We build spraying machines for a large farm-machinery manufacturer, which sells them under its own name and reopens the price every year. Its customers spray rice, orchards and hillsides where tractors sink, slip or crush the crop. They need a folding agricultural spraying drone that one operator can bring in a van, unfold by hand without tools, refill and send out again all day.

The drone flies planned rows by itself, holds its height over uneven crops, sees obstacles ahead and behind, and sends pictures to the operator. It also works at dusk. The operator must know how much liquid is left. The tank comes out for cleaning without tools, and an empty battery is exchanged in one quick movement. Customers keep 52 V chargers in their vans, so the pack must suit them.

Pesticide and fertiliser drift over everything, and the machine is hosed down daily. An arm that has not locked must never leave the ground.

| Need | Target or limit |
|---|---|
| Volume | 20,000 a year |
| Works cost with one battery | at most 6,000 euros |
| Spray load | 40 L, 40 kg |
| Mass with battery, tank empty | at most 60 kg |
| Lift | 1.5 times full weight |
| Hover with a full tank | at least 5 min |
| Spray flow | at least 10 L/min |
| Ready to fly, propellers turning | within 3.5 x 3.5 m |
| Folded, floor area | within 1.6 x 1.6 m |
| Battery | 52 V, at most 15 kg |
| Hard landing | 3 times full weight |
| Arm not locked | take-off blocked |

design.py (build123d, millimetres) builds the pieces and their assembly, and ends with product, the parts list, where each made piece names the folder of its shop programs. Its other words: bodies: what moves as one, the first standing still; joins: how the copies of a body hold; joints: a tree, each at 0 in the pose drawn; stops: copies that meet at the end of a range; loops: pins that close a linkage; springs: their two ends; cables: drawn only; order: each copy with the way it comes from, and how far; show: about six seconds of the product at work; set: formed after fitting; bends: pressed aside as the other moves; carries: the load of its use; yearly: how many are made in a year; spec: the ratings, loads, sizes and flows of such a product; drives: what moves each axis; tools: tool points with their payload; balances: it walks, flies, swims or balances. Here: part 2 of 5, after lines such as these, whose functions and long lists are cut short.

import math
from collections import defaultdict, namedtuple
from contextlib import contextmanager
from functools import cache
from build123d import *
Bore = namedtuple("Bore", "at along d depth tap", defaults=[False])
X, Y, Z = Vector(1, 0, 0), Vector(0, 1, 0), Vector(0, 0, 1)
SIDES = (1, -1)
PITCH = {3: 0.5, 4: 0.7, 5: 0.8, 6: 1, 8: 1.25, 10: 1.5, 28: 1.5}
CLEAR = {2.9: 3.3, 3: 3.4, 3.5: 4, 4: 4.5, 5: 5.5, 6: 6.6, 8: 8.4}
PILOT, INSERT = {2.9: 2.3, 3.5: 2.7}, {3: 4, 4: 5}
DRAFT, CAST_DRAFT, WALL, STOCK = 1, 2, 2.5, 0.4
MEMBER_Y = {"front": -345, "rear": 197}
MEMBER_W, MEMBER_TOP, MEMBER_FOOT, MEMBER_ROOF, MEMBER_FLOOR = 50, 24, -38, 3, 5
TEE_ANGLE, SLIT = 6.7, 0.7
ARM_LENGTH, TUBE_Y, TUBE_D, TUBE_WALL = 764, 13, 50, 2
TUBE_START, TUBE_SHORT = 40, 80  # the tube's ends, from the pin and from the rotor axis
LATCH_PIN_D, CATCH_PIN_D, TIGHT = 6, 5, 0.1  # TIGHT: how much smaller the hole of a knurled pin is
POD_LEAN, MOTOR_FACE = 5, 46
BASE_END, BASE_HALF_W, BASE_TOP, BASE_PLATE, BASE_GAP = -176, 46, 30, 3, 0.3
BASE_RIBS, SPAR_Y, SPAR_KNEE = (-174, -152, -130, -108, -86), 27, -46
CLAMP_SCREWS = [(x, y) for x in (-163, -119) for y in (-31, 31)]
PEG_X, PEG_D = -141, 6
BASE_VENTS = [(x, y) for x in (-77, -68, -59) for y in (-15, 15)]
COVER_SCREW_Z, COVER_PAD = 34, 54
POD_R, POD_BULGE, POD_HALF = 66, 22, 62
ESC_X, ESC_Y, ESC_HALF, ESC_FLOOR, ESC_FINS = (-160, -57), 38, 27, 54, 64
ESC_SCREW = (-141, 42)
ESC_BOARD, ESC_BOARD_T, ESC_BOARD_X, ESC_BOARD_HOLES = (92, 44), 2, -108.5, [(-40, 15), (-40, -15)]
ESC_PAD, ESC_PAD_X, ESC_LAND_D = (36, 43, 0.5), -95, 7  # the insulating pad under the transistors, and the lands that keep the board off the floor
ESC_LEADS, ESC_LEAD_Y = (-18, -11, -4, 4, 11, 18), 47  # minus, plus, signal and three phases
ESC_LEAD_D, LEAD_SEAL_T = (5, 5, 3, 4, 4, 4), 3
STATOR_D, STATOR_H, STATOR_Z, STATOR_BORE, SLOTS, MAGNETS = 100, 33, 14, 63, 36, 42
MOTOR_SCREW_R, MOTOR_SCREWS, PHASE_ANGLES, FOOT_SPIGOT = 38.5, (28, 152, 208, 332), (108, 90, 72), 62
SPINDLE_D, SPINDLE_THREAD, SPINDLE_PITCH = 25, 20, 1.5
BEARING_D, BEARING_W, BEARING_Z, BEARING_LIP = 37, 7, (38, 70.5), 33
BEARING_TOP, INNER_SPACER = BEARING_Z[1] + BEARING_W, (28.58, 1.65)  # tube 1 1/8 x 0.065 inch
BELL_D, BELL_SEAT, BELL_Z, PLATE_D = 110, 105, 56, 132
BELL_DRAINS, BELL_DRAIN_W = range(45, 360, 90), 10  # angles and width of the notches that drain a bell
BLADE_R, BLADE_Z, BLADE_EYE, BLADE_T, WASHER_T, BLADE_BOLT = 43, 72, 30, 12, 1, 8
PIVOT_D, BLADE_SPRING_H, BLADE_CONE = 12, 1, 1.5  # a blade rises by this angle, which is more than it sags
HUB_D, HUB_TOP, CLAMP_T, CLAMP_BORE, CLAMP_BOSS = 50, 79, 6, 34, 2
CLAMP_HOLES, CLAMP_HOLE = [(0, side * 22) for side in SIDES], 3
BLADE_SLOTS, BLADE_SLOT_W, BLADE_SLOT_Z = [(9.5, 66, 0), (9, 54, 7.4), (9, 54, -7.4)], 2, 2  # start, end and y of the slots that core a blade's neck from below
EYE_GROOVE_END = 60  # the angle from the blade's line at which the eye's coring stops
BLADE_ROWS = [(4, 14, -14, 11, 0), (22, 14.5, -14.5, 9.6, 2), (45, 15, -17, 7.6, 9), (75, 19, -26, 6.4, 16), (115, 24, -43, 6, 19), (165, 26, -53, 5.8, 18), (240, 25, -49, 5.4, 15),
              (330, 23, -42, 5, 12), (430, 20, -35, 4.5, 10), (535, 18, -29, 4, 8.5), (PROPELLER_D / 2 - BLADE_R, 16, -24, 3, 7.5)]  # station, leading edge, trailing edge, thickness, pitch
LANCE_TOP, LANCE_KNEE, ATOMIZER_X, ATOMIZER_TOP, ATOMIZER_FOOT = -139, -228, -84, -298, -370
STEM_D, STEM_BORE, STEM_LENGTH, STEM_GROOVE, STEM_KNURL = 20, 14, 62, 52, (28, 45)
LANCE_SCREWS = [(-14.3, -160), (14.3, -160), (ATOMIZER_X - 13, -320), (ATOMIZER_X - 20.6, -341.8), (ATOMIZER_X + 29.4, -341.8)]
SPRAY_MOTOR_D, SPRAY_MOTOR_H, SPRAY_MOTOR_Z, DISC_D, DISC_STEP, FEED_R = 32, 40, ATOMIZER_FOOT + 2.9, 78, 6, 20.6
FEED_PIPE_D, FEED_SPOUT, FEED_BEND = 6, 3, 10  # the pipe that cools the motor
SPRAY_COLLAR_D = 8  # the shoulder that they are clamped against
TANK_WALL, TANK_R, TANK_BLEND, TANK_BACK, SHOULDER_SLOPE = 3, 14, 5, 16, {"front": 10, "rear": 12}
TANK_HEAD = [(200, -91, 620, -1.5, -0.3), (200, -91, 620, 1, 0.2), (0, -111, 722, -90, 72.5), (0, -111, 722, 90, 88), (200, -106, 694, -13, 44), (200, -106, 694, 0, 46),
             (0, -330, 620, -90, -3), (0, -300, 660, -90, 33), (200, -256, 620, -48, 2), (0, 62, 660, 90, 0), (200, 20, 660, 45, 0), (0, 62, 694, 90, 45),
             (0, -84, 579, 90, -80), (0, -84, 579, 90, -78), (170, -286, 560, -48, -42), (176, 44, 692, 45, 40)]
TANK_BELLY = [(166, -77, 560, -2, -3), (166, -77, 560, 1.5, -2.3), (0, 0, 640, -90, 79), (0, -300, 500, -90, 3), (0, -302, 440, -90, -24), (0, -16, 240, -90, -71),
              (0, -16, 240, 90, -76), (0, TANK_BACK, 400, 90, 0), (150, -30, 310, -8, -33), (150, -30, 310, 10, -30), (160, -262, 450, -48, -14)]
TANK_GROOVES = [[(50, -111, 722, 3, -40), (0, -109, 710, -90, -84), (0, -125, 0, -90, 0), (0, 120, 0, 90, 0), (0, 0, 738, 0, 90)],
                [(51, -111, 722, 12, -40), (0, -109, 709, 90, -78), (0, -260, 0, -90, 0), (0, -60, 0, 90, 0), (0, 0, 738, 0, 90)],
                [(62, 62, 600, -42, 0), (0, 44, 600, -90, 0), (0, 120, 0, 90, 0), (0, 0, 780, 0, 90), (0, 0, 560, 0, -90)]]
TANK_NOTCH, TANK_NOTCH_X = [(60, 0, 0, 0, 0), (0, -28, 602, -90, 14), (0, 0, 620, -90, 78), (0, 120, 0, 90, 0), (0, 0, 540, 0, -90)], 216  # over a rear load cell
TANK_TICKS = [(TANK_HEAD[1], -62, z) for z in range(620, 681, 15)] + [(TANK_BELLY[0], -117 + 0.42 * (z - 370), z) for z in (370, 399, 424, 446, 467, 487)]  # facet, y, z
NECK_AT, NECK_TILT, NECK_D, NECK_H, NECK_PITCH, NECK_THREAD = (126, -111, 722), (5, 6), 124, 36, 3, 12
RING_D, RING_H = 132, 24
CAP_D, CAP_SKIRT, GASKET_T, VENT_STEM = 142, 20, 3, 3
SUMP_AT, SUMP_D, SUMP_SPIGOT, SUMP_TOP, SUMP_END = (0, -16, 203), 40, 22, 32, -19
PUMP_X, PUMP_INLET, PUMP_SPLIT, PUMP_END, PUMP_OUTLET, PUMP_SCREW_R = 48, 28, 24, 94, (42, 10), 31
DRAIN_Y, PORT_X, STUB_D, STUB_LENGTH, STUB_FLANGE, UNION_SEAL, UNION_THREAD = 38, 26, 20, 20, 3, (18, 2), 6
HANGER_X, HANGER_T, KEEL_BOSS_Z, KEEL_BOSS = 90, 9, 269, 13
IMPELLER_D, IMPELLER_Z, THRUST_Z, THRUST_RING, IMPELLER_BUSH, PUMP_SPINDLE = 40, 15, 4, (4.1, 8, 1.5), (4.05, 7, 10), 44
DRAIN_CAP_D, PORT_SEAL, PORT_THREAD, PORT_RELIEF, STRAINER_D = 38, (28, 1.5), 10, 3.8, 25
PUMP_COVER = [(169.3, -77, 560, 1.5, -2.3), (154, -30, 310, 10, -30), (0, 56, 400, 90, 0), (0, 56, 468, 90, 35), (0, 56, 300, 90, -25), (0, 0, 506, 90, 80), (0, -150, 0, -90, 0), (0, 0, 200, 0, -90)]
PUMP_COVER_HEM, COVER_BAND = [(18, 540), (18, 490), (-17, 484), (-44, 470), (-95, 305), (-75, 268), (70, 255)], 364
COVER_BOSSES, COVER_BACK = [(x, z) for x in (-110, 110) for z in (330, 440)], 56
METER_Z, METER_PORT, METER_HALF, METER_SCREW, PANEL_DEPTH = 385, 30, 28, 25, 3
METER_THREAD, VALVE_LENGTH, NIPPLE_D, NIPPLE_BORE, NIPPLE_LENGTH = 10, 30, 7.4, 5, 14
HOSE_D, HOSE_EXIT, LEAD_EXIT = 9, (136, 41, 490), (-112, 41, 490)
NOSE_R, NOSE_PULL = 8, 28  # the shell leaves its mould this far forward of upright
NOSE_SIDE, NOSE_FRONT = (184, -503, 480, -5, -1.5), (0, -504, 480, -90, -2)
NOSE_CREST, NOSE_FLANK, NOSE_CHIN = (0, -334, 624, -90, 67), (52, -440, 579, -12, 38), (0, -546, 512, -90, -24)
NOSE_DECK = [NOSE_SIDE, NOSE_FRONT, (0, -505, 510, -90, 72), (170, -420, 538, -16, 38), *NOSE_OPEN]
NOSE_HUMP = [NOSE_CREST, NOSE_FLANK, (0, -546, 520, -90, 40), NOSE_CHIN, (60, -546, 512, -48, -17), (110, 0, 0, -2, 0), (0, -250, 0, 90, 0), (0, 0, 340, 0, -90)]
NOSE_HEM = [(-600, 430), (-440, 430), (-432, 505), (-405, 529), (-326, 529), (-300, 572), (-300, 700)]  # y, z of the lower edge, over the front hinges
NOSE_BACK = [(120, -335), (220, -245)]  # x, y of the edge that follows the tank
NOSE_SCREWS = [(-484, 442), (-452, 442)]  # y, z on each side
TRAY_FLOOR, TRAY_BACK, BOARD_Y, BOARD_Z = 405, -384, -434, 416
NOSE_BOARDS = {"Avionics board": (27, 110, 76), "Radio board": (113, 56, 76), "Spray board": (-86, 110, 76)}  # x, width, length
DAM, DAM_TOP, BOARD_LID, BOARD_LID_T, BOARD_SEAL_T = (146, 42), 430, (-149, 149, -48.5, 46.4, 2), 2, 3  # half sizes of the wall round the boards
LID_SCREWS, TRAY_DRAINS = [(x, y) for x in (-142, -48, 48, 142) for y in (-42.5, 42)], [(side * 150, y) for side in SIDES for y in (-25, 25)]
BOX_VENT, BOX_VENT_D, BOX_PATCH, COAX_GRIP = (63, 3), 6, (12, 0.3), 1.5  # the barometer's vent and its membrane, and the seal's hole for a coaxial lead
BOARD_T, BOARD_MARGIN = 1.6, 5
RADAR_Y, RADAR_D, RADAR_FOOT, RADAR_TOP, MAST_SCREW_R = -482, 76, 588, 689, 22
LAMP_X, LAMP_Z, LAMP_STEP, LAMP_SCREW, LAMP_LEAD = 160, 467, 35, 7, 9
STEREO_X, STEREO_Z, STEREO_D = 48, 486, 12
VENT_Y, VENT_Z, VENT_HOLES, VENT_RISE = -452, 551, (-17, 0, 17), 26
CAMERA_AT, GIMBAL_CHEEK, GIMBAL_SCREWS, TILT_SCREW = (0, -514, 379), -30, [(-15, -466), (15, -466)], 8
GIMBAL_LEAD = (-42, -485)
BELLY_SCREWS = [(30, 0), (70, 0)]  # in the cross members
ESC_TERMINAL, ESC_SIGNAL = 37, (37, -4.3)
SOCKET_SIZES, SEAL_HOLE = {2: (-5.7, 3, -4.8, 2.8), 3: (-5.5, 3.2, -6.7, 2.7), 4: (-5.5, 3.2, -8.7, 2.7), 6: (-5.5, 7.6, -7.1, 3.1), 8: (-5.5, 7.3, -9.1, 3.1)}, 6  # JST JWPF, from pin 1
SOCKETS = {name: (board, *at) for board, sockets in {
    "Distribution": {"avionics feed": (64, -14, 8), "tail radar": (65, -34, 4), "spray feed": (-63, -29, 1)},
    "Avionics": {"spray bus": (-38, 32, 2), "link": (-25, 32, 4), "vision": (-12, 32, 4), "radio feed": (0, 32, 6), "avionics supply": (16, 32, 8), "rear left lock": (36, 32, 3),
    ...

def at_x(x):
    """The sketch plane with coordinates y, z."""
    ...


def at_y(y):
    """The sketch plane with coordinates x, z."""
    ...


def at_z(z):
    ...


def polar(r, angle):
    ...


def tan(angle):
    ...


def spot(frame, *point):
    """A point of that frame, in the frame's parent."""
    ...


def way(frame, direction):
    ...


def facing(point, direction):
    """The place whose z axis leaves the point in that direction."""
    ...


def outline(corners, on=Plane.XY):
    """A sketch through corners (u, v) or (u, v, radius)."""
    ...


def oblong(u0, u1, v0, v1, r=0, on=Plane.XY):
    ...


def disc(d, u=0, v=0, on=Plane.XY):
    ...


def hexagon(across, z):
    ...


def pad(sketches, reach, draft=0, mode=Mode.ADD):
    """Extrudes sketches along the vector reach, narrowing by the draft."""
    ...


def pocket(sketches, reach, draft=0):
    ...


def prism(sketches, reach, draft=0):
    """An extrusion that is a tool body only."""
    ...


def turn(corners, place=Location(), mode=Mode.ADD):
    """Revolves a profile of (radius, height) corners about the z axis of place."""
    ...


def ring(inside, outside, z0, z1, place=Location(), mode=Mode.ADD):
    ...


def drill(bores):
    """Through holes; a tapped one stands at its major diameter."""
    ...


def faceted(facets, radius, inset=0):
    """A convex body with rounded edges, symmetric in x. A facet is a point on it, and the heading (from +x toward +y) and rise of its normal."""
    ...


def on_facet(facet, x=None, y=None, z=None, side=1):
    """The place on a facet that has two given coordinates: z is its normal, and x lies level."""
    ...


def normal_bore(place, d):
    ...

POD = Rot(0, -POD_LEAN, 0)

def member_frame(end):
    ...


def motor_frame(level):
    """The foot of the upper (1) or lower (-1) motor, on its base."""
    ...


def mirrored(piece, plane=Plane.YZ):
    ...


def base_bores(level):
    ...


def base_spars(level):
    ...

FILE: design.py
def motor_base(level, machined):
    """Half of the clamp on the tube, and a tub that carries one motor. Two spars run on under the tub, and die out in its floor."""
    motor, under, down = motor_frame(level), level * (BASE_TOP - BASE_PLATE), Z * -level
    tall = BASE_TOP - BASE_PLATE - BASE_GAP
    with BuildPart() as base:
        pad(oblong(BASE_END, -20, -BASE_HALF_W, BASE_HALF_W, 3, at_z(under)), down * -BASE_PLATE, 3)
        pad([oblong(x - 2, x + 2, -36.8, 36.8, 1, at_z(under)) for x in BASE_RIBS], down * tall, 1.5)
        pad([disc(11.6, x, y, at_z(under)) for x, y in CLAMP_SCREWS], down * tall, 1.5)
        ring(0, TUBE_D, BASE_END - 1, -TUBE_SHORT, Rot(0, 90, 0), Mode.SUBTRACT)
        pad(disc(PEG_D, PEG_X, 0, at_z(under)), down * 4.5, 3)
        tub = turn([(0, 0), (48, 0, 2), (48 + 30 * tan(8), -30), (0, -30)], motor, Mode.PRIVATE)
        pads = prism(oblong(-8 if level > 0 else -2, 2 if level > 0 else 8, -COVER_PAD - 0.1, COVER_PAD + 0.1, 1.5, at_z(under)), down * -12, 1.5)
        add((tub + pads).split(at_z(under), Keep.TOP if level > 0 else Keep.BOTTOM))
        turn([(0, 1), (FOOT_SPIGOT / 2 + 0.1, 1), (FOOT_SPIGOT / 2 + 0.8, -4), (44.8, -4, 1), (44.8 + 19.2 * tan(8), -23.2), (0, -23.2)], motor, Mode.SUBTRACT)
        add(base_spars(level))
        pocket([oblong(x - 2.3, x + 2.3, y - 8, y + 8, 2, at_z(level * BASE_TOP)) for x, y in BASE_VENTS], down * BASE_PLATE, 4)
        if machined:
            drill(base_bores(level))
        else:
            pocket([disc(3.9, x, y, at_z(level * BASE_GAP)) for x, y in CLAMP_SCREWS], down * -13, 2.5)
            pocket([disc(3.9, x, y, at_z(level * BASE_TOP)) for x, y in CLAMP_SCREWS], down * 13, 2.5)
    return base.part


@cache
def make_upper_base(machined=True):
    return motor_base(1, machined)


@cache
def make_lower_base(machined=True):
    return motor_base(-1, machined)


def pod_body(inset=0):
    """The egg round the motor base: it bulges outward, and tapers to each bell."""
    mouth = BELL_D / 2 + 4
    levels = [(-POD_HALF, mouth, 1), (-44, POD_R - 2, 8), (-10, POD_R, POD_BULGE), (36, POD_R, POD_BULGE), (POD_HALF, mouth, 1)]
    sections = []
    for z, r, bulge in levels:
        r, out = r - inset, r + bulge - 1.25 * inset
        inboard = Edge.make_three_point_arc((0, r, z), (*polar(r, 135), z), (-r, 0, z))
        sections.append(Wire([Edge.make_ellipse(out, r, at_z(z), 0, 90), inboard, Edge.make_line((-r, 0, z), (out, 0, z))]))
    return Solid.make_loft(sections, ruled=True)


def pod_snout(inset=0):
    return POD.inverse() * prism(oblong(ESC_X[1] + 1 - 8 * inset, -20, -34.5 + inset, 34.5 - inset, 1, at_y(0)), Y * (58 - inset), DRAFT)


@cache
def make_left_pod_cover():
    wells = [(0, level * COVER_SCREW_Z) for level in SIDES]
    with BuildPart() as cover:
        add([pod_body(), pod_snout()])
        add([pod_body(2.2), pod_snout(2.2)], mode=Mode.SUBTRACT)
        add(prism([disc(13.5, *at, at_y(POD_R)) for at in wells], Y * (COVER_PAD - POD_R), DRAFT) & pod_body(1))
        pocket([disc(9.5, *at, at_y(POD_R + 1)) for at in wells], Y * (COVER_PAD + 1 - POD_R), DRAFT)
        pocket([disc(CLEAR[4], *at, at_y(COVER_PAD)) for at in wells], Y * 3)
    return cover.part


@cache
def make_right_pod_cover():
    return mirrored(make_left_pod_cover(), Plane.XZ)


LEAD_NOTCH = [(ESC_Y, -22.6), (ESC_LEAD_Y + 4.5, -22), (ESC_LEAD_Y + 4.5, 22), (ESC_Y, 22.6)]
ESC_BORES = ([Bore((*ESC_SCREW, level * ESC_HALF), Z * -level, 3, 4.2, True) for level in SIDES]
             + [Bore((ESC_BOARD_X + x, ESC_FLOOR - 1, z), Y, 3, 12, True) for x, z in ESC_BOARD_HOLES] + [Bore((ESC_X[0], ESC_LEAD_Y, z), X, 5, 3.5) for z in (-15, -5, 5, 15)])


@cache
def make_controller_case(machined=True):
    """A finned tray; the parts under the board lie in the plain hump between its fins."""
    (x0, x1), tails = ESC_X, ESC_BOARD_X + ESC_TERMINAL
    with BuildPart() as case:
        pad(oblong(x0, x1, -ESC_HALF, ESC_HALF, 3, at_y(ESC_Y)), Y * (ESC_FLOOR + 2.5 - ESC_Y), 1.2)
        fins = [oblong(x - 1.3, x + 1.3, -26, 26, 0.8, at_y(ESC_FLOOR + 2.5)) for x in (*range(-155, -138, 5), *range(-107, -60, 5))]
        pad(fins + [oblong(-136, -111, -26, 26, 2, at_y(ESC_FLOOR + 2.5))], Y * (ESC_FINS - ESC_FLOOR - 2.5), 3)
        pad([disc(8.5, ESC_BOARD_X + x, z, at_y(ESC_FLOOR + 2.5)) for x, z in ESC_BOARD_HOLES], Y * 7.5, 3)
        pad(oblong(tails - 6, tails + 5, -25, 25, 0.5, at_y(ESC_FLOOR + 2.5)), Y * 2, 3)
        pocket([outline([(ESC_FLOOR + 3, level * 27), (ESC_FINS + 1, level * 27), (ESC_FINS + 1, level * 19)], at_x(x0)) for level in SIDES], X * (x1 - x0))
        pocket(oblong(x0 + 2.5, x1 - 2.5, -23.5, 23.5, 2, at_y(ESC_Y)), Y * (ESC_FLOOR + ESC_PAD[2] - ESC_Y), 2.5)
        pad([disc(ESC_LAND_D, ESC_BOARD_X + x, z, at_y(ESC_FLOOR)) for x, z in ESC_BOARD_HOLES], Y * 1, -3)
        pocket(oblong(-133.5, -113.5, -19, 19, 2, at_y(ESC_FLOOR)), Y * 7, 4)
        pocket(oblong(tails - 4.5, tails + 4, -22, 22, 1.5, at_y(ESC_FLOOR)), Y * 2, 4)  # clears the terminals' solder tails
        pocket(outline(LEAD_NOTCH, at_x(x1 + 1)), X * -6)
        if machined:
            drill(ESC_BORES)
    return case.part


@cache
def make_lead_seal():
    """Grips a controller's six leads where they leave its case"""
    with BuildPart() as seal:
        pad(outline(LEAD_NOTCH), Z * LEAD_SEAL_T)
        pocket([disc(d, ESC_LEAD_Y, z) for z, d in zip(ESC_LEADS, ESC_LEAD_D)], Z * LEAD_SEAL_T)
    return seal.part


LID_T, LID_OUTLINE = 1, [(ESC_X[k], level * (ESC_HALF - 0.3), 3) for k, level in ((0, -1), (1, -1), (1, 1), (0, 1))]


@cache
def make_controller_lid():
    """Bonded on over the potted board; the resin is not drawn"""
    with BuildPart() as lid:
        pad(outline(LID_OUTLINE), Z * LID_T)
    return lid.part


@cache
def make_arm_lens():
    """The clear end of a speed controller, over its position lights."""
    with BuildPart() as lens:
        pad(outline([(ESC_Y, -26.5, 2), (56, -26.5, 3), (63, -20, 3), (63, 20, 3), (56, 26.5, 3), (ESC_Y, 26.5, 2)]), Z * 15, CAST_DRAFT)
        pocket(outline([(ESC_Y + 2, -24.5, 1), (55, -24.5, 1), (61, -19, 1), (61, 19, 1), (55, 24.5, 1), (ESC_Y + 2, 24.5, 1)]), Z * 13, CAST_DRAFT)
    return lens.part


# ---------------------------------------------------------------- rotor motor and propeller

FOOT_FLANGE, FOOT_D, FOOT_TOP, SPINDLE_TOP, SHOULDER_D = 6, 90, 35, BEARING_TOP - 0.3, 28.5
FOOT_BORES = ([Bore((*polar(MOTOR_SCREW_R, a), 0), Z, 5, FOOT_FLANGE, True) for a in MOTOR_SCREWS]
              + [Bore((*polar(MOTOR_SCREW_R, a), 0), Z, CLEAR[5], FOOT_FLANGE) for a in PHASE_ANGLES])


@cache
def make_motor_foot(machined=True):
    """Carries the stator, and a hollow standing spindle for the bearings"""
    s = 0 if machined else STOCK
    lean = 0 if machined else tan(1.2)
    seat, spindle, core = STATOR_BORE / 2 + s, SPINDLE_D / 2 + s, (SPINDLE_THREAD - SPINDLE_PITCH) / 2
    bore = [(SPINDLE_THREAD / 2, SPINDLE_TOP), (SPINDLE_THREAD / 2, SPINDLE_TOP - 16), (core, SPINDLE_TOP - 16), (core, FOOT_TOP - 4)] if machined else [(7.7, SPINDLE_TOP + s), (8.9, FOOT_TOP - 4)]
    with BuildPart() as foot:
        turn([(28.6, -2.5), (FOOT_SPIGOT / 2 - 0.15, -2.5), (FOOT_SPIGOT / 2, 0), (FOOT_D / 2, 0), (FOOT_D / 2 - 0.25, FOOT_FLANGE), (34.3, FOOT_FLANGE, 0.8), (34, STATOR_Z + s),
              (seat + 21 * lean, STATOR_Z + s), (seat, FOOT_TOP + s - 0.5), (seat - 0.5, FOOT_TOP + s), (SHOULDER_D / 2 + 1.5 * s, FOOT_TOP + s), (SHOULDER_D / 2 + s, BEARING_Z[0] + s),
              (spindle + 39 * lean, BEARING_Z[0] + s), (spindle, SPINDLE_TOP + s - 0.5), (spindle - 0.5, SPINDLE_TOP + s), *bore, (27.6, FOOT_TOP - 4, 2)])
        if machined:
            drill(FOOT_BORES)
    return foot.part


BLADE_SEAT, BOSS_FOOT = BLADE_Z - BLADE_T / 2 - WASHER_T - BLADE_SPRING_H, BELL_Z - 4.5
BELL_BORES = [Bore((side * BLADE_R, 0, BLADE_SEAT), -Z, BLADE_BOLT, BLADE_SEAT - BOSS_FOOT, True) for side in SIDES] + [Bore((*polar(58, a), 62), -Z, 2.5, 7) for a in range(30, 360, 60)]


def slinger_gaps():
    """They leave radial ribs under the plate's rim."""
    return prism([Rot(0, 0, a) * oblong(BELL_D / 2 + 1, PLATE_D / 2 + 3, -6, 6, 1.5, at_z(BELL_Z - STOCK)) for a in range(0, 360, 15)], Z * 2.2, 3)


def bell_drains():
    """A lower motor's bell hangs open upward: it drains through the spigot and past the magnet ring's end"""
    return prism([Rot(0, 0, a) * oblong(BELL_SEAT / 2 - 6, BELL_D / 2 + 4, -BELL_DRAIN_W / 2, BELL_DRAIN_W / 2, 1.5, at_z(BELL_Z - 6)) for a in BELL_DRAINS], Z * (8.2 - STOCK), 3)


@cache
def make_bell_plate(machined=True):
    """The motor's end plate and slinger, with the bearings' housing and the propeller's hub."""
    s = 0 if machined else STOCK
    seat, lip = BEARING_D / 2, BEARING_Z[0]
    bore = [(seat + 0.5, HUB_TOP), (seat, HUB_TOP - 0.5), (seat, lip), (BEARING_LIP / 2, lip), (BEARING_LIP / 2, lip - 2)] if machined else [(seat - s, HUB_TOP + s), (seat - 1.5, lip + s), (16.1, lip + s), (15.9, lip - 2)]
    with BuildPart() as bell:
        turn([(21.5, lip - 2), (22.2, BELL_Z + 1.5, 1.5), (49.6, BELL_Z, 0.8), (50, BELL_Z - 5), (BELL_SEAT / 2 + s, BELL_Z - 5), (BELL_SEAT / 2 + 1.6 * s, BELL_Z - s), (PLATE_D / 2, BELL_Z - s),
              (PLATE_D / 2 - 0.2, BELL_Z + 4, 1), (HUB_D / 2, BELL_Z + 6, 1.5), (HUB_D / 2 - 0.4, HUB_TOP + s), *bore])
        for side in SIDES:
            turn([(0, BOSS_FOOT), (7.9, BOSS_FOOT), (8.1, BELL_Z + 2), (10.2, BELL_Z + 2), (10, BLADE_SEAT + s), (0, BLADE_SEAT + s)], Pos(side * BLADE_R, 0, 0))
        pocket([disc(6.4, side * BLADE_R, 0, at_z(BLADE_SEAT + s)) for side in SIDES], Z * -11, 3)
        add(slinger_gaps(), mode=Mode.SUBTRACT)
        add(bell_drains(), mode=Mode.SUBTRACT)
        if machined:
            drill(BELL_BORES)
    return bell.part


@cache
def make_bearing_spacer():
    """Between the outer rings"""
    with BuildPart() as spacer:
        ring(BEARING_LIP, 36, 0, BEARING_Z[1] - BEARING_Z[0] - BEARING_W)
    return spacer.part


@cache
def make_inner_spacer():
    """Between the inner rings, so that the plug is drawn tight without loading the balls"""
    with BuildPart() as spacer:
        ring(INNER_SPACER[0] - 2 * INNER_SPACER[1], INNER_SPACER[0], 0, BEARING_Z[1] - BEARING_Z[0] - BEARING_W)
    return spacer.part


PLUG_THREAD, PLUG_COLLAR = 12, 3
PLUG_SHANK = [(SPINDLE_THREAD / 2 - 1, -PLUG_THREAD), (SPINDLE_THREAD / 2, 1 - PLUG_THREAD), (SPINDLE_THREAD / 2, -3), (8.8, -3), (8.8, 0), (SHOULDER_D / 2, 0), (SHOULDER_D / 2, PLUG_COLLAR)]
PLUG_BORES = [Bore((side * 12.1, 0, PLUG_COLLAR), -Z, 2.5, PLUG_COLLAR) for side in SIDES]  # for a pin spanner


@cache
def make_spindle_plug():
    """Clamps both inner rings and their spacer against the spindle's shoulder"""
    with BuildPart() as plug:
        turn([(STEM_BORE / 2, -PLUG_THREAD), *PLUG_SHANK, (STEM_BORE / 2, PLUG_COLLAR)])
        drill(PLUG_BORES)
    return plug.part


@cache
def make_lance_stem():
    """The plug of a rear lower motor: it stands through the hub, and carries the lance on a knurl"""
    r = STEM_D / 2
    with BuildPart() as stem:
        turn([(STEM_BORE / 2, -PLUG_THREAD), *PLUG_SHANK, (r, PLUG_COLLAR), (r, STEM_GROOVE), (r - 1, STEM_GROOVE), (r - 1, STEM_GROOVE + 3), (r, STEM_GROOVE + 3),
              (r, STEM_LENGTH - 0.5), (r - 0.5, STEM_LENGTH), (STEM_BORE / 2, STEM_LENGTH)])
        drill(PLUG_BORES)
    return stem.part


@cache
def make_blade_clamp(machined=True):
    stock = 0.6  # milled off the underside
    with BuildPart() as clamp:
        with BuildSketch(at_z(-stock)) as plan:
            Circle(28)
            SlotCenterToCenter(2 * BLADE_R, 29)
            fillet([v for v in plan.vertices() if 20 < abs(v.X) < 30], 12)
        extrude(amount=CLAMP_T + stock, taper=7)
        fillet(clamp.faces().sort_by(Axis.Z)[-1].edges(), 2.5)
        pad([disc(20, side * BLADE_R, 0, at_z(CLAMP_T)) for side in SIDES], Z * CLAMP_BOSS, 30)
        if machined:
            split(bisect_by=Plane.XY)
            pocket([disc(CLAMP_BORE), *(disc(CLEAR[BLADE_BOLT], side * BLADE_R) for side in SIDES), *(disc(CLAMP_HOLE, *at) for at in CLAMP_HOLES)], Z * (CLAMP_T + CLAMP_BOSS))
    return clamp.part


def hub_hat(crown):
    """A hat whose brim lies between the upper bearing and the blade clamp."""
    brim = HUB_TOP - BEARING_TOP
    with BuildPart() as hat:
        turn([(15.2, 0), (BEARING_D / 2 - 0.1, 0), (BEARING_D / 2 - 0.15, brim), (CLAMP_BORE / 2 - 0.12, brim), (CLAMP_BORE / 2 - 0.15, brim + 3), *crown])
    return hat.part


@cache
def make_hub_cap():
    return hub_hat([(16.6, 11.5, 1.5), (0, 11.5), (0, 9.7), (15, 9.7, 0.5)])


@cache
def make_hub_seal():
    return hub_hat([(16.6, 11.5, 1.5), (STEM_D / 2 + 0.4, 11.5), (STEM_D / 2 + 0.5, 9.7), (15, 9.7, 0.5)])


@cache
def make_spike():
    """Keeps a front propeller off the ground."""
    return hub_hat([(16.7, 10, 3), (11.5, 20, 20), (6.5, 120, 4), (0, 120), (0, 117.5), (4.3, 117.5, 2), (9.2, 19, 20), (15, 8.5, 1)])


def blade_camber(row, y):
    """The height of the aerofoil's middle line."""
    station, lead, trail, thick, pitch = row
    part = (lead - y) / (lead - trail)
    return station * tan(BLADE_CONE) + y * tan(pitch) + 0.14 * (lead - trail) * part * (1 - part) * min(pitch / 10, 1)


def blade_section(row):
    station, lead, trail, thick, pitch = row
    oval = max(0, 1 - station / 90)

    def skin(part, face):
        y = lead - part * (lead - trail)
        half = thick / 2 * (oval * (4 * part * (1.02 - part)) ** 0.25 + (1 - oval) * 2.6 * math.sqrt(part) * (1 - part)) * 0.93 + 0.5 * part
        return Vector(station, y, blade_camber(row, y) + face * half)

    parts = [(1 - math.cos(math.pi * k / 7)) / 2 for k in range(8)]
    points = [skin(p, 1) for p in reversed(parts)] + [skin(p, -1) for p in parts[1:]]
    return Face(Wire([Edge.make_spline(points, parameters=[-math.sqrt(p) for p in reversed(parts)] + [math.sqrt(p) for p in parts[1:]]), Edge.make_line(points[-1], points[0])]))


def blade_slots():
    """The ribs between them run unbroken from the neck into the ring round the bush."""
    return prism([oblong(start, end, y - BLADE_SLOT_W / 2, y + BLADE_SLOT_W / 2, 0.9, at_z(BLADE_SLOT_Z)) for start, end, y in BLADE_SLOTS], Z * -BLADE_T, -DRAFT)


@cache
def make_ccw_blade():
    with BuildPart() as blade:
        loft([blade_section(row) for row in BLADE_ROWS])
        turn([(0, -BLADE_T / 2), (BLADE_EYE / 2 - 0.2, -BLADE_T / 2), (BLADE_EYE / 2, 0), (BLADE_EYE / 2 - 0.2, BLADE_T / 2), (0, BLADE_T / 2)], Rot(0, 0, 150))
        Hole(PIVOT_D / 2 + 1)
        for level in SIDES:
            groove = outline([(9.8, level * BLADE_T / 2), (10, level * 1.8), (12, level * 1.8), (12.2, level * BLADE_T / 2)], Plane.XZ)
            revolve(Rot(0, 0, EYE_GROOVE_END) * groove, Axis.Z, 360 - 2 * EYE_GROOVE_END, mode=Mode.SUBTRACT)
        add(blade_slots(), mode=Mode.SUBTRACT)
    return blade.part


@cache
def make_cw_blade():
    return mirrored(make_ccw_blade(), Plane.XZ)


# ---------------------------------------------------------------- lance and atomizer

ATOMIZER = Pos(ATOMIZER_X, 0, 0) * Rot(0, 0, -90)
LANCE_FOOT = Vector(ATOMIZER_X + 17, 0, ATOMIZER_TOP - 22)
STEM_FOOT = -MOTOR_FACE - BEARING_TOP
FEED_ELBOW = Vector(FEED_R, 0, LANCE_FOOT.Z - SPRAY_MOTOR_Z)  # from the motor's foot
FEED_NIPPLE = Pos(FEED_ELBOW) * Rot(0, Z.get_angle(Z * LANCE_KNEE - LANCE_FOOT), 0) * Pos(0, 0, FEED_BEND / 2)


def lance_body(i=0):
    """Socket, slanting tube and atomizer housing; i is the wall that is taken off."""
    knee = Vector(0, 0, LANCE_KNEE)
    slant = Plane(knee, x_dir=-Y, z_dir=LANCE_FOOT - knee).location
    upright = Rot(0, 0, -90)
    with BuildPart(mode=Mode.PRIVATE) as body:
        turn([(0, LANCE_TOP + 0.5 - i), (15 - i, LANCE_TOP - i), (19 - i, LANCE_TOP - 8), (19 - i, -184), (14 - i, -204), (14 - i, LANCE_KNEE - 14 + i, 13.5 - i), (0, LANCE_KNEE - 14 + i)], upright)
        ring(0, 25 - 2 * i, 0, (LANCE_FOOT - knee).length, slant)
        skirt = [(26 - i, ATOMIZER_FOOT + i + 0.6), (0, ATOMIZER_FOOT + i)] if i else [(26, ATOMIZER_FOOT + 4.6, 2), (42, ATOMIZER_FOOT + 3.4), (42, ATOMIZER_FOOT + 0.9), (0, ATOMIZER_FOOT)]
        turn([(0, ATOMIZER_TOP + 0.5 - i), (17 - 0.6 * i, ATOMIZER_TOP - i), (26 - i, ATOMIZER_TOP - 18), *skirt], ATOMIZER)
        turn([(0, -318 - i), (10 - i, -319 - i, 4 - i), (10 - i, -354 + i, 4 - i), (0, -355 + i)], Pos(24, 0, 0) * ATOMIZER)
    return body.part


def lance_rib(inside, outside, z, place):
    turn([(inside / 2, z - 1.1), (outside / 2, z - 1.4), (outside / 2, z + 1.4), (inside / 2, z + 1.1)], place)


def lance_seats(side):
    """Where the screws' heads (1) and the nuts (-1) bear."""
    return [Plane((x, 4 * side, z), x_dir=X, z_dir=Y * side).location for x, z in LANCE_SCREWS]


def lance_half(well):
    """The halves clamp the stem and the atomizer's motor between their ribs."""
    motor_foot = SPRAY_MOTOR_Z
    with BuildPart() as half:
        add(lance_body())
        add(lance_body(WALL), mode=Mode.SUBTRACT)
        lance_rib(STEM_D - 2, 35, STEM_FOOT - STEM_GROOVE - 1.5, Rot(0, 0, -90))
        for z in (-154, -160, -166):
            lance_rib(STEM_D, 35, z, Rot(0, 0, -90))
        for z in (motor_foot + 6, motor_foot + 12, motor_foot + 18, motor_foot + 34):
            lance_rib(SPRAY_MOTOR_D, 49, z, ATOMIZER)
        add(prism([disc(8.4, x, z, at_y(0)) for x, z in LANCE_SCREWS], Y * 30, -DRAFT) & lance_body(1))
        ring(0, STEM_D, LANCE_TOP - 5, LANCE_TOP + 5, Rot(0, 0, -90), Mode.SUBTRACT)
        ring(0, SPRAY_COLLAR_D + 1.5, ATOMIZER_FOOT - 1, motor_foot + 1, ATOMIZER, Mode.SUBTRACT)
        pocket(oblong(ATOMIZER_X + 10, ATOMIZER_X + 25, -5, 5, 2, at_z(motor_foot + 1)), Z * SPRAY_MOTOR_H)
        ring(0, FEED_PIPE_D + 0.4, ATOMIZER_FOOT - 1, motor_foot + 2, Pos(FEED_R, 0, 0) * ATOMIZER, Mode.SUBTRACT)
        split(bisect_by=at_y(SLIT / 2), keep=Keep.BOTTOM)
        pocket([seat * well for seat in lance_seats(1)], Y * 30, -0.55)
        pocket([disc(CLEAR[3], x, z, at_y(0)) for x, z in LANCE_SCREWS], Y * 5, -0.6)
    return half.part


@cache
def make_lance_cap():
    return lance_half(disc(6))


@cache
def make_lance_shell():
    return mirrored(lance_half(hexagon(5.7, 0)), Plane.XZ)


def atomizer_disc(slots):
    """Vanes fling the liquid off its rim. The hub has the flat of the motor's shaft."""
    with BuildPart() as spinner:
        turn([(0, 0), (DISC_D / 2, 0), (DISC_D / 2 - 0.1, 1.8), (4.8, 1.8, 0.5), (4.7, DISC_STEP), (0, DISC_STEP)])
        pad([Rot(0, 0, a) * oblong(25, DISC_D / 2 - 1, -0.6, 0.6, on=at_z(1.8)) for a in range(0, 360, 15)], Z * 2.2, CAST_DRAFT)
        pocket(list((disc(5.1) & oblong(-3, 2.05, -3, 3)).faces()), Z * DISC_STEP)
        if slots:
            pocket([Rot(0, 0, a) * oblong(FEED_R - 4, FEED_R + 4, -5, 5, 2) for a in range(0, 360, 60)], Z * 2)
    return spinner.part


@cache
def make_upper_disc():
    """Its slots pass half of the liquid on to the lower disc"""
    return atomizer_disc(slots=True)


@cache
def make_lower_disc():
    return atomizer_disc(slots=False)


# ---------------------------------------------------------------- tank, sump and pumps

NECK, SUMP = Pos(NECK_AT) * Rot(*NECK_TILT, 0), Pos(SUMP_AT)


def tank_hull(inset=0):
    """Head, belly, neck and spigot, blended; neck and spigot are not yet cut to length."""
    with BuildPart(mode=Mode.PRIVATE) as hull:  # the flanks have no pockets, as the mould opens along the rails
        add([faceted(facets, TANK_R, -TANK_BLEND) for facets in (TANK_HEAD, TANK_BELLY)])
        ring(0, NECK_D + 2 * TANK_BLEND, -50, NECK_H + 50, NECK * Rot(0, 0, 45))
        ring(0, SUMP_D + 2 * TANK_BLEND, SUMP_SPIGOT - 50, 80, SUMP * Rot(0, 0, 45))
    return hull.solid().offset_3d([], -TANK_BLEND - inset) - tank_recesses(inset)


def tank_recesses(inset=0):
    return [faceted(groove, 8, -inset) for groove in TANK_GROOVES] + [Pos(side * TANK_NOTCH_X, 0, 0) * faceted(TANK_NOTCH, 8, -inset) for side in SIDES]


@cache
def make_tank():
    with BuildPart() as tank:
        add(tank_hull())
        ring(0, NECK_D + 4, NECK_H, NECK_H + 60, NECK, Mode.SUBTRACT)
        ring(0, SUMP_D + 4, SUMP_SPIGOT - 60, SUMP_SPIGOT, SUMP, Mode.SUBTRACT)
        add(tank_hull(TANK_WALL), mode=Mode.SUBTRACT)
        add([on_facet(facet, y=y, z=z) * prism(oblong(-9, 9, -0.6, 0.6, on=at_z(-0.3)), Z) for facet, y, z in TANK_TICKS], mode=Mode.SUBTRACT)
    return tank.part


CAP_ROOF = 0.8 * GASKET_T  # over the neck's rim, with the gasket squeezed
CAP_TOP, CAP_RELIEF, CAP_CORE = CAP_ROOF + 3, 5, RING_D - 1.08 * NECK_PITCH


@cache
def make_neck_ring(machined=True):
    bore, r = (NECK_D - 0.08) / 2, RING_D / 2
    with BuildPart() as neck:
        turn([(bore, 0), (r, 0), (r + (0 if machined else 0.16), -NECK_THREAD - 5), (r + 0.2, -NECK_THREAD - 5.2), (r + 0.28, -RING_H), (bore + 0.25, -RING_H)])
    return neck.part


@cache
def make_filler_cap(machined=True):
    """Four holes under an umbrella valve let in 12 L of air a minute at 2 mbar."""
    r, top, skin, relief = RING_D / 2, CAP_TOP, CAP_D / 2 - 2.4, CAP_ROOF - CAP_RELIEF
    threaded = [(r + 0.2, CAP_ROOF), (r + 0.2, relief), (r, relief), (r, -NECK_THREAD)] if machined else [(CAP_CORE / 2 - 0.04, CAP_ROOF), (CAP_CORE / 2 + 0.1, -NECK_THREAD)]
    with BuildPart() as cap:
        turn([(VENT_STEM / 2, top + 1), (9.5, top + 1), (10, CAP_ROOF), *threaded, (r + 0.5, -NECK_THREAD), (r + 0.7, -CAP_SKIRT),
              (CAP_D / 2, -CAP_SKIRT), (CAP_D / 2 - 0.05, 2.5 - CAP_SKIRT), (skin + 0.2, 2.5 - CAP_SKIRT), (skin - 0.05, top, 2), (12.5, top), (12, top + 3.5, 1), (VENT_STEM / 2, top + 3.5)])
        pocket([disc(2.5, *polar(5.5, a), at_z(top)) for a in range(0, 360, 90)], Z * 4)
        ear = prism(oblong(42, 80, -2.1, 2.1, on=at_z(top - 2)), Z * 14, DRAFT) & prism(outline([(44, top - 2), (68.2, top - 2), (67.7, top + 9, 2), (56, top + 9, 3)], at_y(-3)), Y * 6)
        with PolarLocations(0, 4, 30):
            add(ear)
        pad([Rot(0, 0, a) * oblong(skin - 1, CAP_D / 2 - 0.4, -2.6, 2.6, 0.8, at_z(2.5 - CAP_SKIRT)) for a in range(30, 360, 90)], Z * (top + CAP_SKIRT - 5), DRAFT)
    return cap.part


SUMP_PORTS = [facing((0, 0, 0), direction) * Rot(0, 0, 45) for direction in (X, -X, Y)]
SUMP_BORES = [Bore(Y * (DRAIN_Y - PORT_RELIEF), -Y, PUMP_INLET, PORT_THREAD - PORT_RELIEF, True)]
SEAL_DEPTH = 0.8 * PORT_SEAL[1]


def sump_rooms():
    """The strainer's chamber, which opens to the rear; the inlet from the tank; the two pump ports."""
    r, bore, seat = SUMP_D / 2, STRAINER_D / 2, PUMP_INLET / 2 + 1.9
    mouth = [(bore + 0.6, DRAIN_Y - PORT_RELIEF), (PUMP_INLET / 2 + 0.15, DRAIN_Y - PORT_RELIEF), (PUMP_INLET / 2 + 0.2, DRAIN_Y - SEAL_DEPTH), (seat, DRAIN_Y - SEAL_DEPTH), (seat + 0.4, 70), (0, 70)]
    floor = PUMP_X - PORT_THREAD - STUB_LENGTH
    socket = [(0, 8), (7.3, 8), (7.5, floor), (STUB_D / 2 - 0.13, floor), (STUB_D / 2 - 0.04, PORT_X), (STUB_D / 2 + 1, 70), (0, 70)]
    chamber = turn([(0, SUMP_END), (bore + 0.05, SUMP_END), *mouth], SUMP_PORTS[2], Mode.PRIVATE) - strainer_key()
    inlet = turn([(0, 0), (7.5, 0), (7.8, 15.9), (r - 0.7, 15.9), (r - 0.6, SUMP_SPIGOT), (r - 0.04, SUMP_SPIGOT), (r - 0.04, SUMP_TOP - 0.6), (r + 0.5, SUMP_TOP), (r + 0.9, 70), (0, 70)], Rot(0, 0, -45), Mode.PRIVATE)
    wall = prism(disc(STRAINER_D + 5.4, on=at_y(-30)), Y * 60) - prism(disc(12, on=at_x(-30)), X * 60)
    return [chamber, inlet, *(turn(socket, port, Mode.PRIVATE) - wall for port in SUMP_PORTS[:2])]


def strainer_key(play=0):
    """Keeps the strainer's window under the inlet."""
    return prism(oblong(-1 - play, 1 + play, 2 - play, 9 + play, on=at_y(SUMP_END)), Y * (2 + play))

@cache
def make_sump_manifold(machined=True):
    """Spin-welded to the tank's spigot. It holds the strainer behind the drain cap, and feeds both pumps"""
    r = SUMP_D / 2
    with BuildPart() as manifold:
        turn([(0, 11.9), (r + 3, 13.4), (r + 3, SUMP_TOP), (0, SUMP_TOP)], Rot(0, 0, -90))
        for port in SUMP_PORTS[:2]:
            turn([(0, 0), (12.4, 0), (12.4, PORT_X), (0, PORT_X)], port)
        turn([(0, SUMP_END - 3), (15.5, SUMP_END - 3, 2), (17.5, 0), (17.1, DRAIN_Y), (0, DRAIN_Y)], SUMP_PORTS[2])
        add(sump_rooms(), mode=Mode.SUBTRACT)
        if machined:
            drill([bore._replace(depth=bore.depth + 3) for bore in SUMP_BORES])
            drill([bore._replace(d=bore.d - PITCH[bore.d], depth=bore.depth + 5.7) for bore in SUMP_BORES])
    return manifold.part


UNION_GROOVE = 0.75 * UNION_SEAL[1]


@cache
def make_union_stub():
    """Spin-welded into the manifold with its nut on it; the pump's inlet lands on the O-ring in its face"""
    r, cord = STUB_D / 2, sum(UNION_SEAL) / 2
    with BuildPart() as stub:
        turn([(7.5, -STUB_LENGTH), (r - 0.09, -STUB_LENGTH), (r, -12), (r + 0.15, -STUB_FLANGE), (12.9, -STUB_FLANGE), (12.85, 0),
              (cord + 1.4, 0), (cord + 1.35, -UNION_GROOVE), (cord - 1.25, -UNION_GROOVE), (cord - 1.3, 0), (7.2, 0)])
    return stub.part


@cache
def make_union_nut(machined=True):
    """Draws a pump onto its stub at any angle, so that the pump itself never turns."""
    core, back, run_out = (PUMP_INLET - 1.08 * PITCH[PUMP_INLET]) / 2, -STUB_FLANGE - 3, -0.7
    threaded = [(core, run_out), (PUMP_INLET / 2, run_out), (PUMP_INLET / 2, UNION_THREAD)] if machined else [(core + 0.08, UNION_THREAD)]
    with BuildPart() as nut:
        turn([(STUB_D / 2 + 0.4, back), (17, back), (16.8, UNION_THREAD), *threaded[::-1], (core - 0.03, -STUB_FLANGE), (STUB_D / 2 + 0.45, -STUB_FLANGE)])
        pad([Rot(0, 0, a) * oblong(16, 19.5, -1.3, 1.3, 0.8, at_z(back)) for a in range(0, 360, 30)], Z * 11, DRAFT)
    return nut.part


def port_spigot(machined):
    """Moulded with draft, then turned and threaded."""
    return [(PUMP_INLET / 2, -PORT_THREAD), (PUMP_INLET / 2 + (0 if machined else 0.15), 0)]


@cache
def make_drain_cap(machined=True):
    r, head = PUMP_INLET / 2, DRAIN_CAP_D / 2
    with BuildPart() as cap:
        turn([(0, -PORT_THREAD), *port_spigot(machined), (head, 0), (head - 0.2, 12), (head - 2.4, 12), (head - 2.6, 3), (r - 2.8, 3), (r - 3, WALL - PORT_THREAD), (0, WALL - PORT_THREAD)])
        pad([Rot(0, 0, a) * oblong(head - 2, head + 4, -1.8, 1.8, 1) for a in range(0, 360, 60)], Z * 10, DRAFT)
    return cap.part


PUMP_EARS, SPIDER_Z = [polar(PUMP_SCREW_R, a) for a in range(45, 360, 90)], -4


def pump_ears(z):
    return [Rot(0, 0, a) * oblong(22, PUMP_SCREW_R + 3.6, -3.6, 3.6, 3, at_z(z)) for a in range(45, 360, 90)]


@cache
def make_pump_casing(machined=True):
    """z runs outward from the manifold; the outlet points along y. Three spokes in the inlet carry the spindle's end and the thrust ring."""
    tip, middle = PUMP_OUTLET
    outlet = Pos(0, 0, middle) * Rot(-90, 0, 0) * Rot(0, 0, 90)
    with BuildPart() as casing:
        turn([(0, -PORT_THREAD), *port_spigot(machined), (24.8, 0, 2), (25, middle), (24.8, PUMP_SPLIT), (0, PUMP_SPLIT)])
        pad([disc(6.8, *at, at_z(middle)) for at in PUMP_EARS], Z * (PUMP_SPLIT - middle), DRAFT)
        pad([Rot(0, 0, a) * oblong(23, PUMP_SCREW_R, -1.6, 1.6, on=at_z(middle)) for a in range(45, 360, 90)], Z * (PUMP_SPLIT - middle), DRAFT)
        nipple = NIPPLE_D / 2
        turn([(0, 20), (HOSE_D / 2, 20), (HOSE_D / 2, tip - NIPPLE_LENGTH), (nipple, tip - NIPPLE_LENGTH + 0.2), (nipple, tip - 4.2), (nipple + 0.5, tip - 4), (nipple - 0.3, tip), (0, tip)], outlet)
        turn([(0, -PORT_THREAD), (8.3, -PORT_THREAD), (8.2, SPIDER_Z), (11.2, 3), (21, 3, 1), (21.3, PUMP_SPLIT - 1.2), (23.4, PUMP_SPLIT - 1.2), (23.45, PUMP_SPLIT), (0, PUMP_SPLIT)], mode=Mode.SUBTRACT)
        turn([(0, 19), (NIPPLE_BORE / 2 - 0.15, 19), (NIPPLE_BORE / 2 + 0.1, tip), (0, tip)], outlet, Mode.SUBTRACT)
        pad([Rot(0, 0, a) * oblong(2.5, 12, -1, 1, on=at_z(SPIDER_Z)) for a in (30, 150, 270)], Z * 6, DRAFT)
        turn([(0, SPIDER_Z), (3.9, SPIDER_Z), (3.75, THRUST_Z), (2.05, THRUST_Z), (2.05, -0.5), (0, -0.5)])
        pocket([disc(PILOT[2.9], *at, at_z(middle)) for at in PUMP_EARS], Z * 20, -0.55)
    return casing.part


@cache
def make_pump_cup():
    """Parts the wet side from the motor; the magnets couple through its can"""
    with BuildPart() as cup:
        turn([(11.3, 0), (24.8, 0), (24.7, 3), (12.8, 3), (12.5, 21.5), (0, 21.5), (0, 20), (2 - TIGHT / 2, 20), (2 - TIGHT / 2, 14.4), (3.9, 14.4), (4, 19.8), (11, 19.8)])
        pad(pump_ears(0), Z * 3, DRAFT)
        pocket([disc(CLEAR[2.9], *at) for at in PUMP_EARS], Z * 3)
    return cup.part


BUSH_Z = THRUST_Z + THRUST_RING[2] + 0.1
IMPELLER_BORES, IMPELLER_FLAT = [Bore((0, 0, 38), -Z, 4.1, 38 - BUSH_Z - IMPELLER_BUSH[2])], 3.7
BUSH_SEAT = Bore((0, 0, BUSH_Z + 1), Z, IMPELLER_BUSH[1] - 0.1, IMPELLER_BUSH[2] - 1)


@cache
def make_impeller(machined=True):
    """Six swept vanes and six balance holes. Its carbon bush runs on the ceramic spindle and thrust ring, and a flat takes the magnet's torque"""
    seat, floor = IMPELLER_BUSH[1] / 2 - STOCK, BUSH_Z + IMPELLER_BUSH[2]
    with BuildPart() as impeller:
        turn([(seat + 0.04, BUSH_Z + 1), (5.2, BUSH_Z + 1), (5.4, IMPELLER_Z), (IMPELLER_D / 2, IMPELLER_Z), (IMPELLER_D / 2 - 0.05, IMPELLER_Z + 2), (5.7, IMPELLER_Z + 2), (5.5, 26), (4.58, 26), (4.44, 38),
              (1.9, 38), (1.68, floor), (seat - 0.05, floor)])
        pocket(outline([(IMPELLER_FLAT + 0.04, 26), (6, 26), (6, 38), (IMPELLER_FLAT - 0.08, 38)], at_y(-6)), Y * 12)
        pad([Rot(0, 0, a) * oblong(5, 18.5, 4, 6, on=at_z(IMPELLER_Z)) for a in range(0, 360, 60)], Z * -11.2, DRAFT)
        pocket([disc(2.5, *polar(9.5, a), at_z(IMPELLER_Z)) for a in range(0, 360, 60)], Z * 2)
        if machined:
            drill([*IMPELLER_BORES, BUSH_SEAT])
            add(Solid.make_cone(BUSH_SEAT.d / 2, 0, 0.3 * BUSH_SEAT.d, at_z(floor)), mode=Mode.SUBTRACT)
    return impeller.part


PUMP_MOTOR_SCREW, PUMP_LEAD = 10, (0, 12)


@cache
def make_pump_housing():
    foot = PUMP_SPLIT + 3
    with BuildPart() as housing:
        turn([(0, foot), (24.7, foot), (23.5, PUMP_END, 2), (0, PUMP_END)])
        pad(pump_ears(foot), Z * 3, DRAFT)
        turn([(0, foot), (22.2, foot), (21, PUMP_END - WALL, 0.5), (0, PUMP_END - WALL)], mode=Mode.SUBTRACT)
        pocket([disc(CLEAR[2.9], *at, at_z(foot)) for at in PUMP_EARS], Z * 3)
        pocket([disc(5, *PUMP_LEAD, at_z(PUMP_END)), *(disc(CLEAR[3], side * PUMP_MOTOR_SCREW, 0, at_z(PUMP_END)) for side in SIDES)], Z * -WALL)
    return housing.part


HOOD_BORES = [Bore((0, 46, 8), -Y, 5, 3)]


@cache
def make_pump_hood(machined=True):
    """Covers the motor's screws and leads its cable upward, along y."""
    shape = lambda i: outline([(-21 + i, -21 + i, 19 - i), (21 - i, -21 + i, 19 - i), (21 - i, 14, 10), (10 - i, 46 - i, 4 - i), (-10 + i, 46 - i, 4 - i), (-21 + i, 14, 10)])
    with BuildPart() as hood:
        pad(shape(0), Z * 17, 3)
        pocket(shape(2), Z * 15, 3)
        if machined:
            drill(HOOD_BORES)
    return hood.part


COVER_BORES = [normal_bore(on_facet(PUMP_COVER[3], x=x, z=z), d) for x, _, z, d in ((*HOSE_EXIT, 11), (-HOSE_EXIT[0], *HOSE_EXIT[1:], 11), (*LEAD_EXIT, 11))]


def pump_cover_body(inset=0):
    panel = prism(oblong(-58 - inset / 2, 58 + inset / 2, METER_Z - 48 - inset / 2, METER_Z + 48 + inset / 2, 14, at_y(COVER_BACK + 1 - inset)), Y * -(PANEL_DEPTH + 1), 45)
    half, floor = 24 + inset / 2, -1 - 0.7 * inset  # shallow, to clear the tank
    band = on_facet(PUMP_COVER[0], y=0, z=COVER_BAND) * prism(outline([(-half, 1 - inset), (2 - half, floor), (half - 2, floor), (half, 1 - inset)], at_x(-200)), X * 400)
    return faceted(PUMP_COVER, 12, inset) - panel - band - band.mirror(Plane.YZ)


def pump_cover_opening():
    return prism(outline(PUMP_COVER_HEM + [(70, 100), (-300, 100), (-300, 540)], at_x(-300)), X * 600)


@cache
def make_pump_cover(machined=True):
    with BuildPart() as cover:
        add(pump_cover_body())
        add([pump_cover_body(WALL), pump_cover_opening()], mode=Mode.SUBTRACT)
        pocket([disc(CLEAR[3.5], *at, at_y(COVER_BACK)) for at in COVER_BOSSES] + [disc(CLEAR[4], side * METER_SCREW, METER_Z, at_y(COVER_BACK)) for side in SIDES], Y * -8)
        if machined:
            drill(COVER_BORES)
    return cover.part


@cache
def make_tank_boss(length=COVER_BACK - WALL - TANK_BACK):
    """Spin-welded to the tank, so that no screw pierces it"""
    with BuildPart() as boss:
        turn([(4, 0), (10, 0), (9.95, 2), (6, 2, 1), (3.8, length), (PILOT[3.5] / 2, length), (PILOT[3.5] / 2, length - 12), (2.6, length - 12)])
    return boss.part


def make_keel_boss():
    return make_tank_boss(KEEL_BOSS)


HANGER_FACE = TANK_BACK + KEEL_BOSS
HANGER_BORES = [Bore((0, HANGER_FACE + 3.2, KEEL_BOSS_Z), -Y, CLEAR[3.5], 3.4)]


@cache
def make_pump_hanger(machined=True):
    """A plate under the tank's keel, whose ring carries a pump's motor."""
    back, (y, z) = at_x(-HANGER_T / 2), SUMP_AT[1:]
    with BuildPart() as hanger:
        pad(outline([(y - 24, z - 30, 10), (y + 24, z - 30, 10), (HANGER_FACE + 3, z + 10, 10), (HANGER_FACE + 3, 257), (20, 257, 1), (18, 247, 4), (y, 239), (-66, 256, 1), (-70, 246, 3)], back), X * 3, DRAFT)
        pad([disc(55.5, y, z, back), oblong(HANGER_FACE - 0.03, HANGER_FACE + 3.03, z + 12, KEEL_BOSS_Z + 6, 0.5, back)], X * HANGER_T, 0.55)
        pocket(disc(49.5, y, z, back), X * HANGER_T, -0.55)
        if machined:
            drill(HANGER_BORES)
    return hanger.part


# ---------------------------------------------------------------- nose

MAST_SEAT, MAST_COLLAR = on_facet(NOSE_CREST, x=0, y=RADAR_Y), (43, 46.8)
MAST_SCREWS = [MAST_SEAT * Pos(*polar(MAST_SCREW_R, a)) for a in (30, 150, 270)]
LAMP_SEATS = [on_facet(NOSE_FRONT, x=side * LAMP_X, z=LAMP_Z) for side in SIDES]
STEREO_SEATS = [on_facet(NOSE_CHIN, x=side * STEREO_X, z=STEREO_Z) for side in SIDES]
VENT_SEATS = [on_facet(NOSE_FLANK, y=VENT_Y, z=VENT_Z, side=side) * Rot(0, 0, side * VENT_RISE) for side in SIDES]
SKIRT_SEATS = [on_facet(NOSE_SIDE, y=y, z=z, side=side) for side in SIDES for y, z in NOSE_SCREWS]
NOSE_BORES = ([normal_bore(p, CLEAR[3]) for p in (*MAST_SCREWS, *SKIRT_SEATS)] + [normal_bore(p, STEREO_D) for p in STEREO_SEATS] + [Bore(spot(MAST_SEAT, 0, 0, 5), way(MAST_SEAT, -Z), STEREO_D, 8)]
              + [normal_bore(p * Pos(side * LAMP_SCREW, 0), CLEAR[3]) for p in LAMP_SEATS for side in SIDES] + [normal_bore(p * Pos(0, LAMP_LEAD), 5) for p in LAMP_SEATS]
              + [normal_bore(p * Pos(u, 0), STEREO_D) for p in VENT_SEATS for u in VENT_HOLES])


def nose_body(inset=0):
    return faceted(NOSE_DECK, NOSE_R, inset) + faceted(NOSE_HUMP, NOSE_R, inset)


def nose_openings():
    hem = prism(outline(NOSE_HEM + [(100, 700), (100, 100), (-900, 100), (-900, NOSE_HEM[0][1])], at_x(-400)), X * 800)
    return [hem, prism(outline(NOSE_BACK + [(220, 100), (-220, 100)] + [(-x, y) for x, y in reversed(NOSE_BACK)], at_z(300)), Z * 600)]


@cache
def make_nose_shell(machined=True):
    with BuildPart() as shell:
        add(nose_body())
        for mode, ends in ((Mode.ADD, ((5, -0.8), (1.6, 1.5))), (Mode.SUBTRACT, ((0, 0), (0.5, 2)))):
            loft([MAST_SEAT * Pos(0, -2.2, z) * Face(Wire(Edge.make_ellipse(*(half + out for half in MAST_COLLAR)))) for out, z in ends], mode=mode)
        add([nose_body(WALL), *nose_openings()], mode=Mode.SUBTRACT)
        if machined:
            drill(NOSE_BORES)
    return shell.part


def board_holes(width, length):
    return [(x * (width / 2 - BOARD_MARGIN), y * (length / 2 - BOARD_MARGIN)) for x in SIDES for y in SIDES]


TRAY_RIM = spot(member_frame("front"), 0, 0, MEMBER_FOOT).Z
TRAY_BORES = [Bore(spot(p, 0, 0, -WALL), way(p, -Z), INSERT[3], 4.6) for p in SKIRT_SEATS]
BOARD_POSTS = [(x + u, BOARD_Y + v) for x, *size in NOSE_BOARDS.values() for u, v in board_holes(*size)]
BOX, LID_Z = Pos(0, BOARD_Y), DAM_TOP + BOARD_SEAL_T * 2 / 3


def tray_body(inset=0):
    walls = [(*spot(on_facet(f, x=f[0], z=f[2]) if f is NOSE_FRONT else on_facet(f, y=f[1], z=f[2]), 0, 0, -WALL), *f[3:]) for f in (NOSE_SIDE, NOSE_FRONT)]
    facets = [*walls, (184, -440, 430, -3, -52), (0, -499, 430, -90, -33), (0, TRAY_BACK, TRAY_RIM, 90, -2), (0, 0, TRAY_FLOOR, 0, -90), (0, 0, 490, 0, 90)]
    return faceted(facets, NOSE_R, inset)


@cache
def make_nose_tray(machined=True):
    """Carries the shell, and the boards in a sealed box; what comes in by the vents drains off round that. Its tongue is screwed under the front cross member."""
    floor, tongue = at_z(TRAY_FLOOR + WALL), MEMBER_Y["front"] + 14
    with BuildPart() as tray:
        add(tray_body())
        pad(oblong(-88, 88, TRAY_BACK - 8, tongue, 5, at_z(TRAY_RIM)), Z * -3, DRAFT)
        ribs = prism([oblong(x - 1.3, x + 1.3, TRAY_BACK - 8, tongue, on=at_z(TRAY_RIM - 3)) for x in (-82, -50, 0, 50, 82)], Z * -32, 0.7)
        add(ribs & prism(outline([(TRAY_BACK - 8, TRAY_RIM), (tongue - 3, TRAY_RIM), (tongue - 3.2, TRAY_RIM - 5), (TRAY_BACK - 8, TRAY_RIM - 34)], at_x(-90)), X * 180))
        add(tray_body(WALL), mode=Mode.SUBTRACT)
        lugs = [oblong(x - 6.4, x + 6.4, y - 4.2, y + 4.2, 1, at_z(TRAY_RIM + 1)) for x, y, _ in (p.position for p in SKIRT_SEATS)]
        add(prism(lugs, Z * -40, -DRAFT) & tray_body(1))
        split(bisect_by=at_z(TRAY_RIM), keep=Keep.BOTTOM)
        pad([disc(6.4, *at, floor) for at in BOARD_POSTS], Z * (BOARD_Z - TRAY_FLOOR - WALL), DRAFT)
        pad([disc(7.2, *at, floor) for at in GIMBAL_SCREWS], Z * 6, DRAFT)
        dam = lambda i: BOX * oblong(i - DAM[0], DAM[0] - i, i - DAM[1], DAM[1] - i, 3 - i, at_z(DAM_TOP))
        down = Z * (TRAY_FLOOR + 1.5 - DAM_TOP)
        add(prism(dam(0), down, -0.6) - prism(dam(1.8), down, 0.6))
        add(prism([BOX * disc(5.6, *at, at_z(LID_Z)) for at in LID_SCREWS], Z * (TRAY_FLOOR + 1.5 - LID_Z), -0.6) & tray_body(1))
        pocket([BOX * disc(PILOT[2.9], *at, at_z(LID_Z)) for at in LID_SCREWS], Z * -9)
        pocket([disc(PILOT[2.9], *at, floor) for at in BOARD_POSTS], Z * 9)
        pocket([disc(PILOT[3.5], *at, at_z(TRAY_FLOOR)) for at in GIMBAL_SCREWS], Z * 7.2)
        pocket([disc(5, *GIMBAL_LEAD, at_z(TRAY_FLOOR)), *(BOX * disc(5, *at, at_z(TRAY_FLOOR)) for at in TRAY_DRAINS)], Z * 16)
        pocket([disc(CLEAR[4], side * x, MEMBER_Y["front"] + y, at_z(TRAY_RIM)) for x, y in BELLY_SCREWS for side in SIDES], Z * -3)
        if machined:
            drill(TRAY_BORES)
    return tray.part


def lid_windows(coax):
    """Each sealed socket stands through the lid; a coaxial or soldered lead and the vent have round holes."""
    spots = [(NOSE_BOARDS[f"{board} board"][0] + x, y, ways, board) for board, x, y, ways in SOCKETS.values() if f"{board} board" in NOSE_BOARDS]
    holes = [(coax if board == "Radio" else SEAL_HOLE, x, y) for x, y, ways, board in spots if ways == 1] + [(BOX_VENT_D, *BOX_VENT)]
    return [(*(at + side for at, side in zip((x, x, y, y), SOCKET_SIZES[ways])), 0.8) for x, y, ways, _ in spots if ways > 1], holes


def lid_sheet(thickness, screw, coax):
    windows, holes = lid_windows(coax)
    with BuildPart() as sheet:
        pad(oblong(*BOARD_LID), Z * thickness)
        pocket([oblong(*window) for window in windows] + [disc(*hole) for hole in holes] + [disc(screw, *at) for at in LID_SCREWS], Z * thickness)
    return sheet.part


@cache
def make_board_lid():
    return lid_sheet(BOARD_LID_T, CLEAR[2.9], SEAL_HOLE)


@cache
def make_board_seal():
    """Closed-cell foam: it is squeezed by a third on the box's wall, and closes round each socket and lead"""
    return lid_sheet(BOARD_SEAL_T, SEAL_HOLE, COAX_GRIP)


MAST_BORES = [Bore(p.position, way(p, Z), d, 4) for p, d in ((MAST_SEAT, STEREO_D), *((p, INSERT[3]) for p in MAST_SCREWS))]
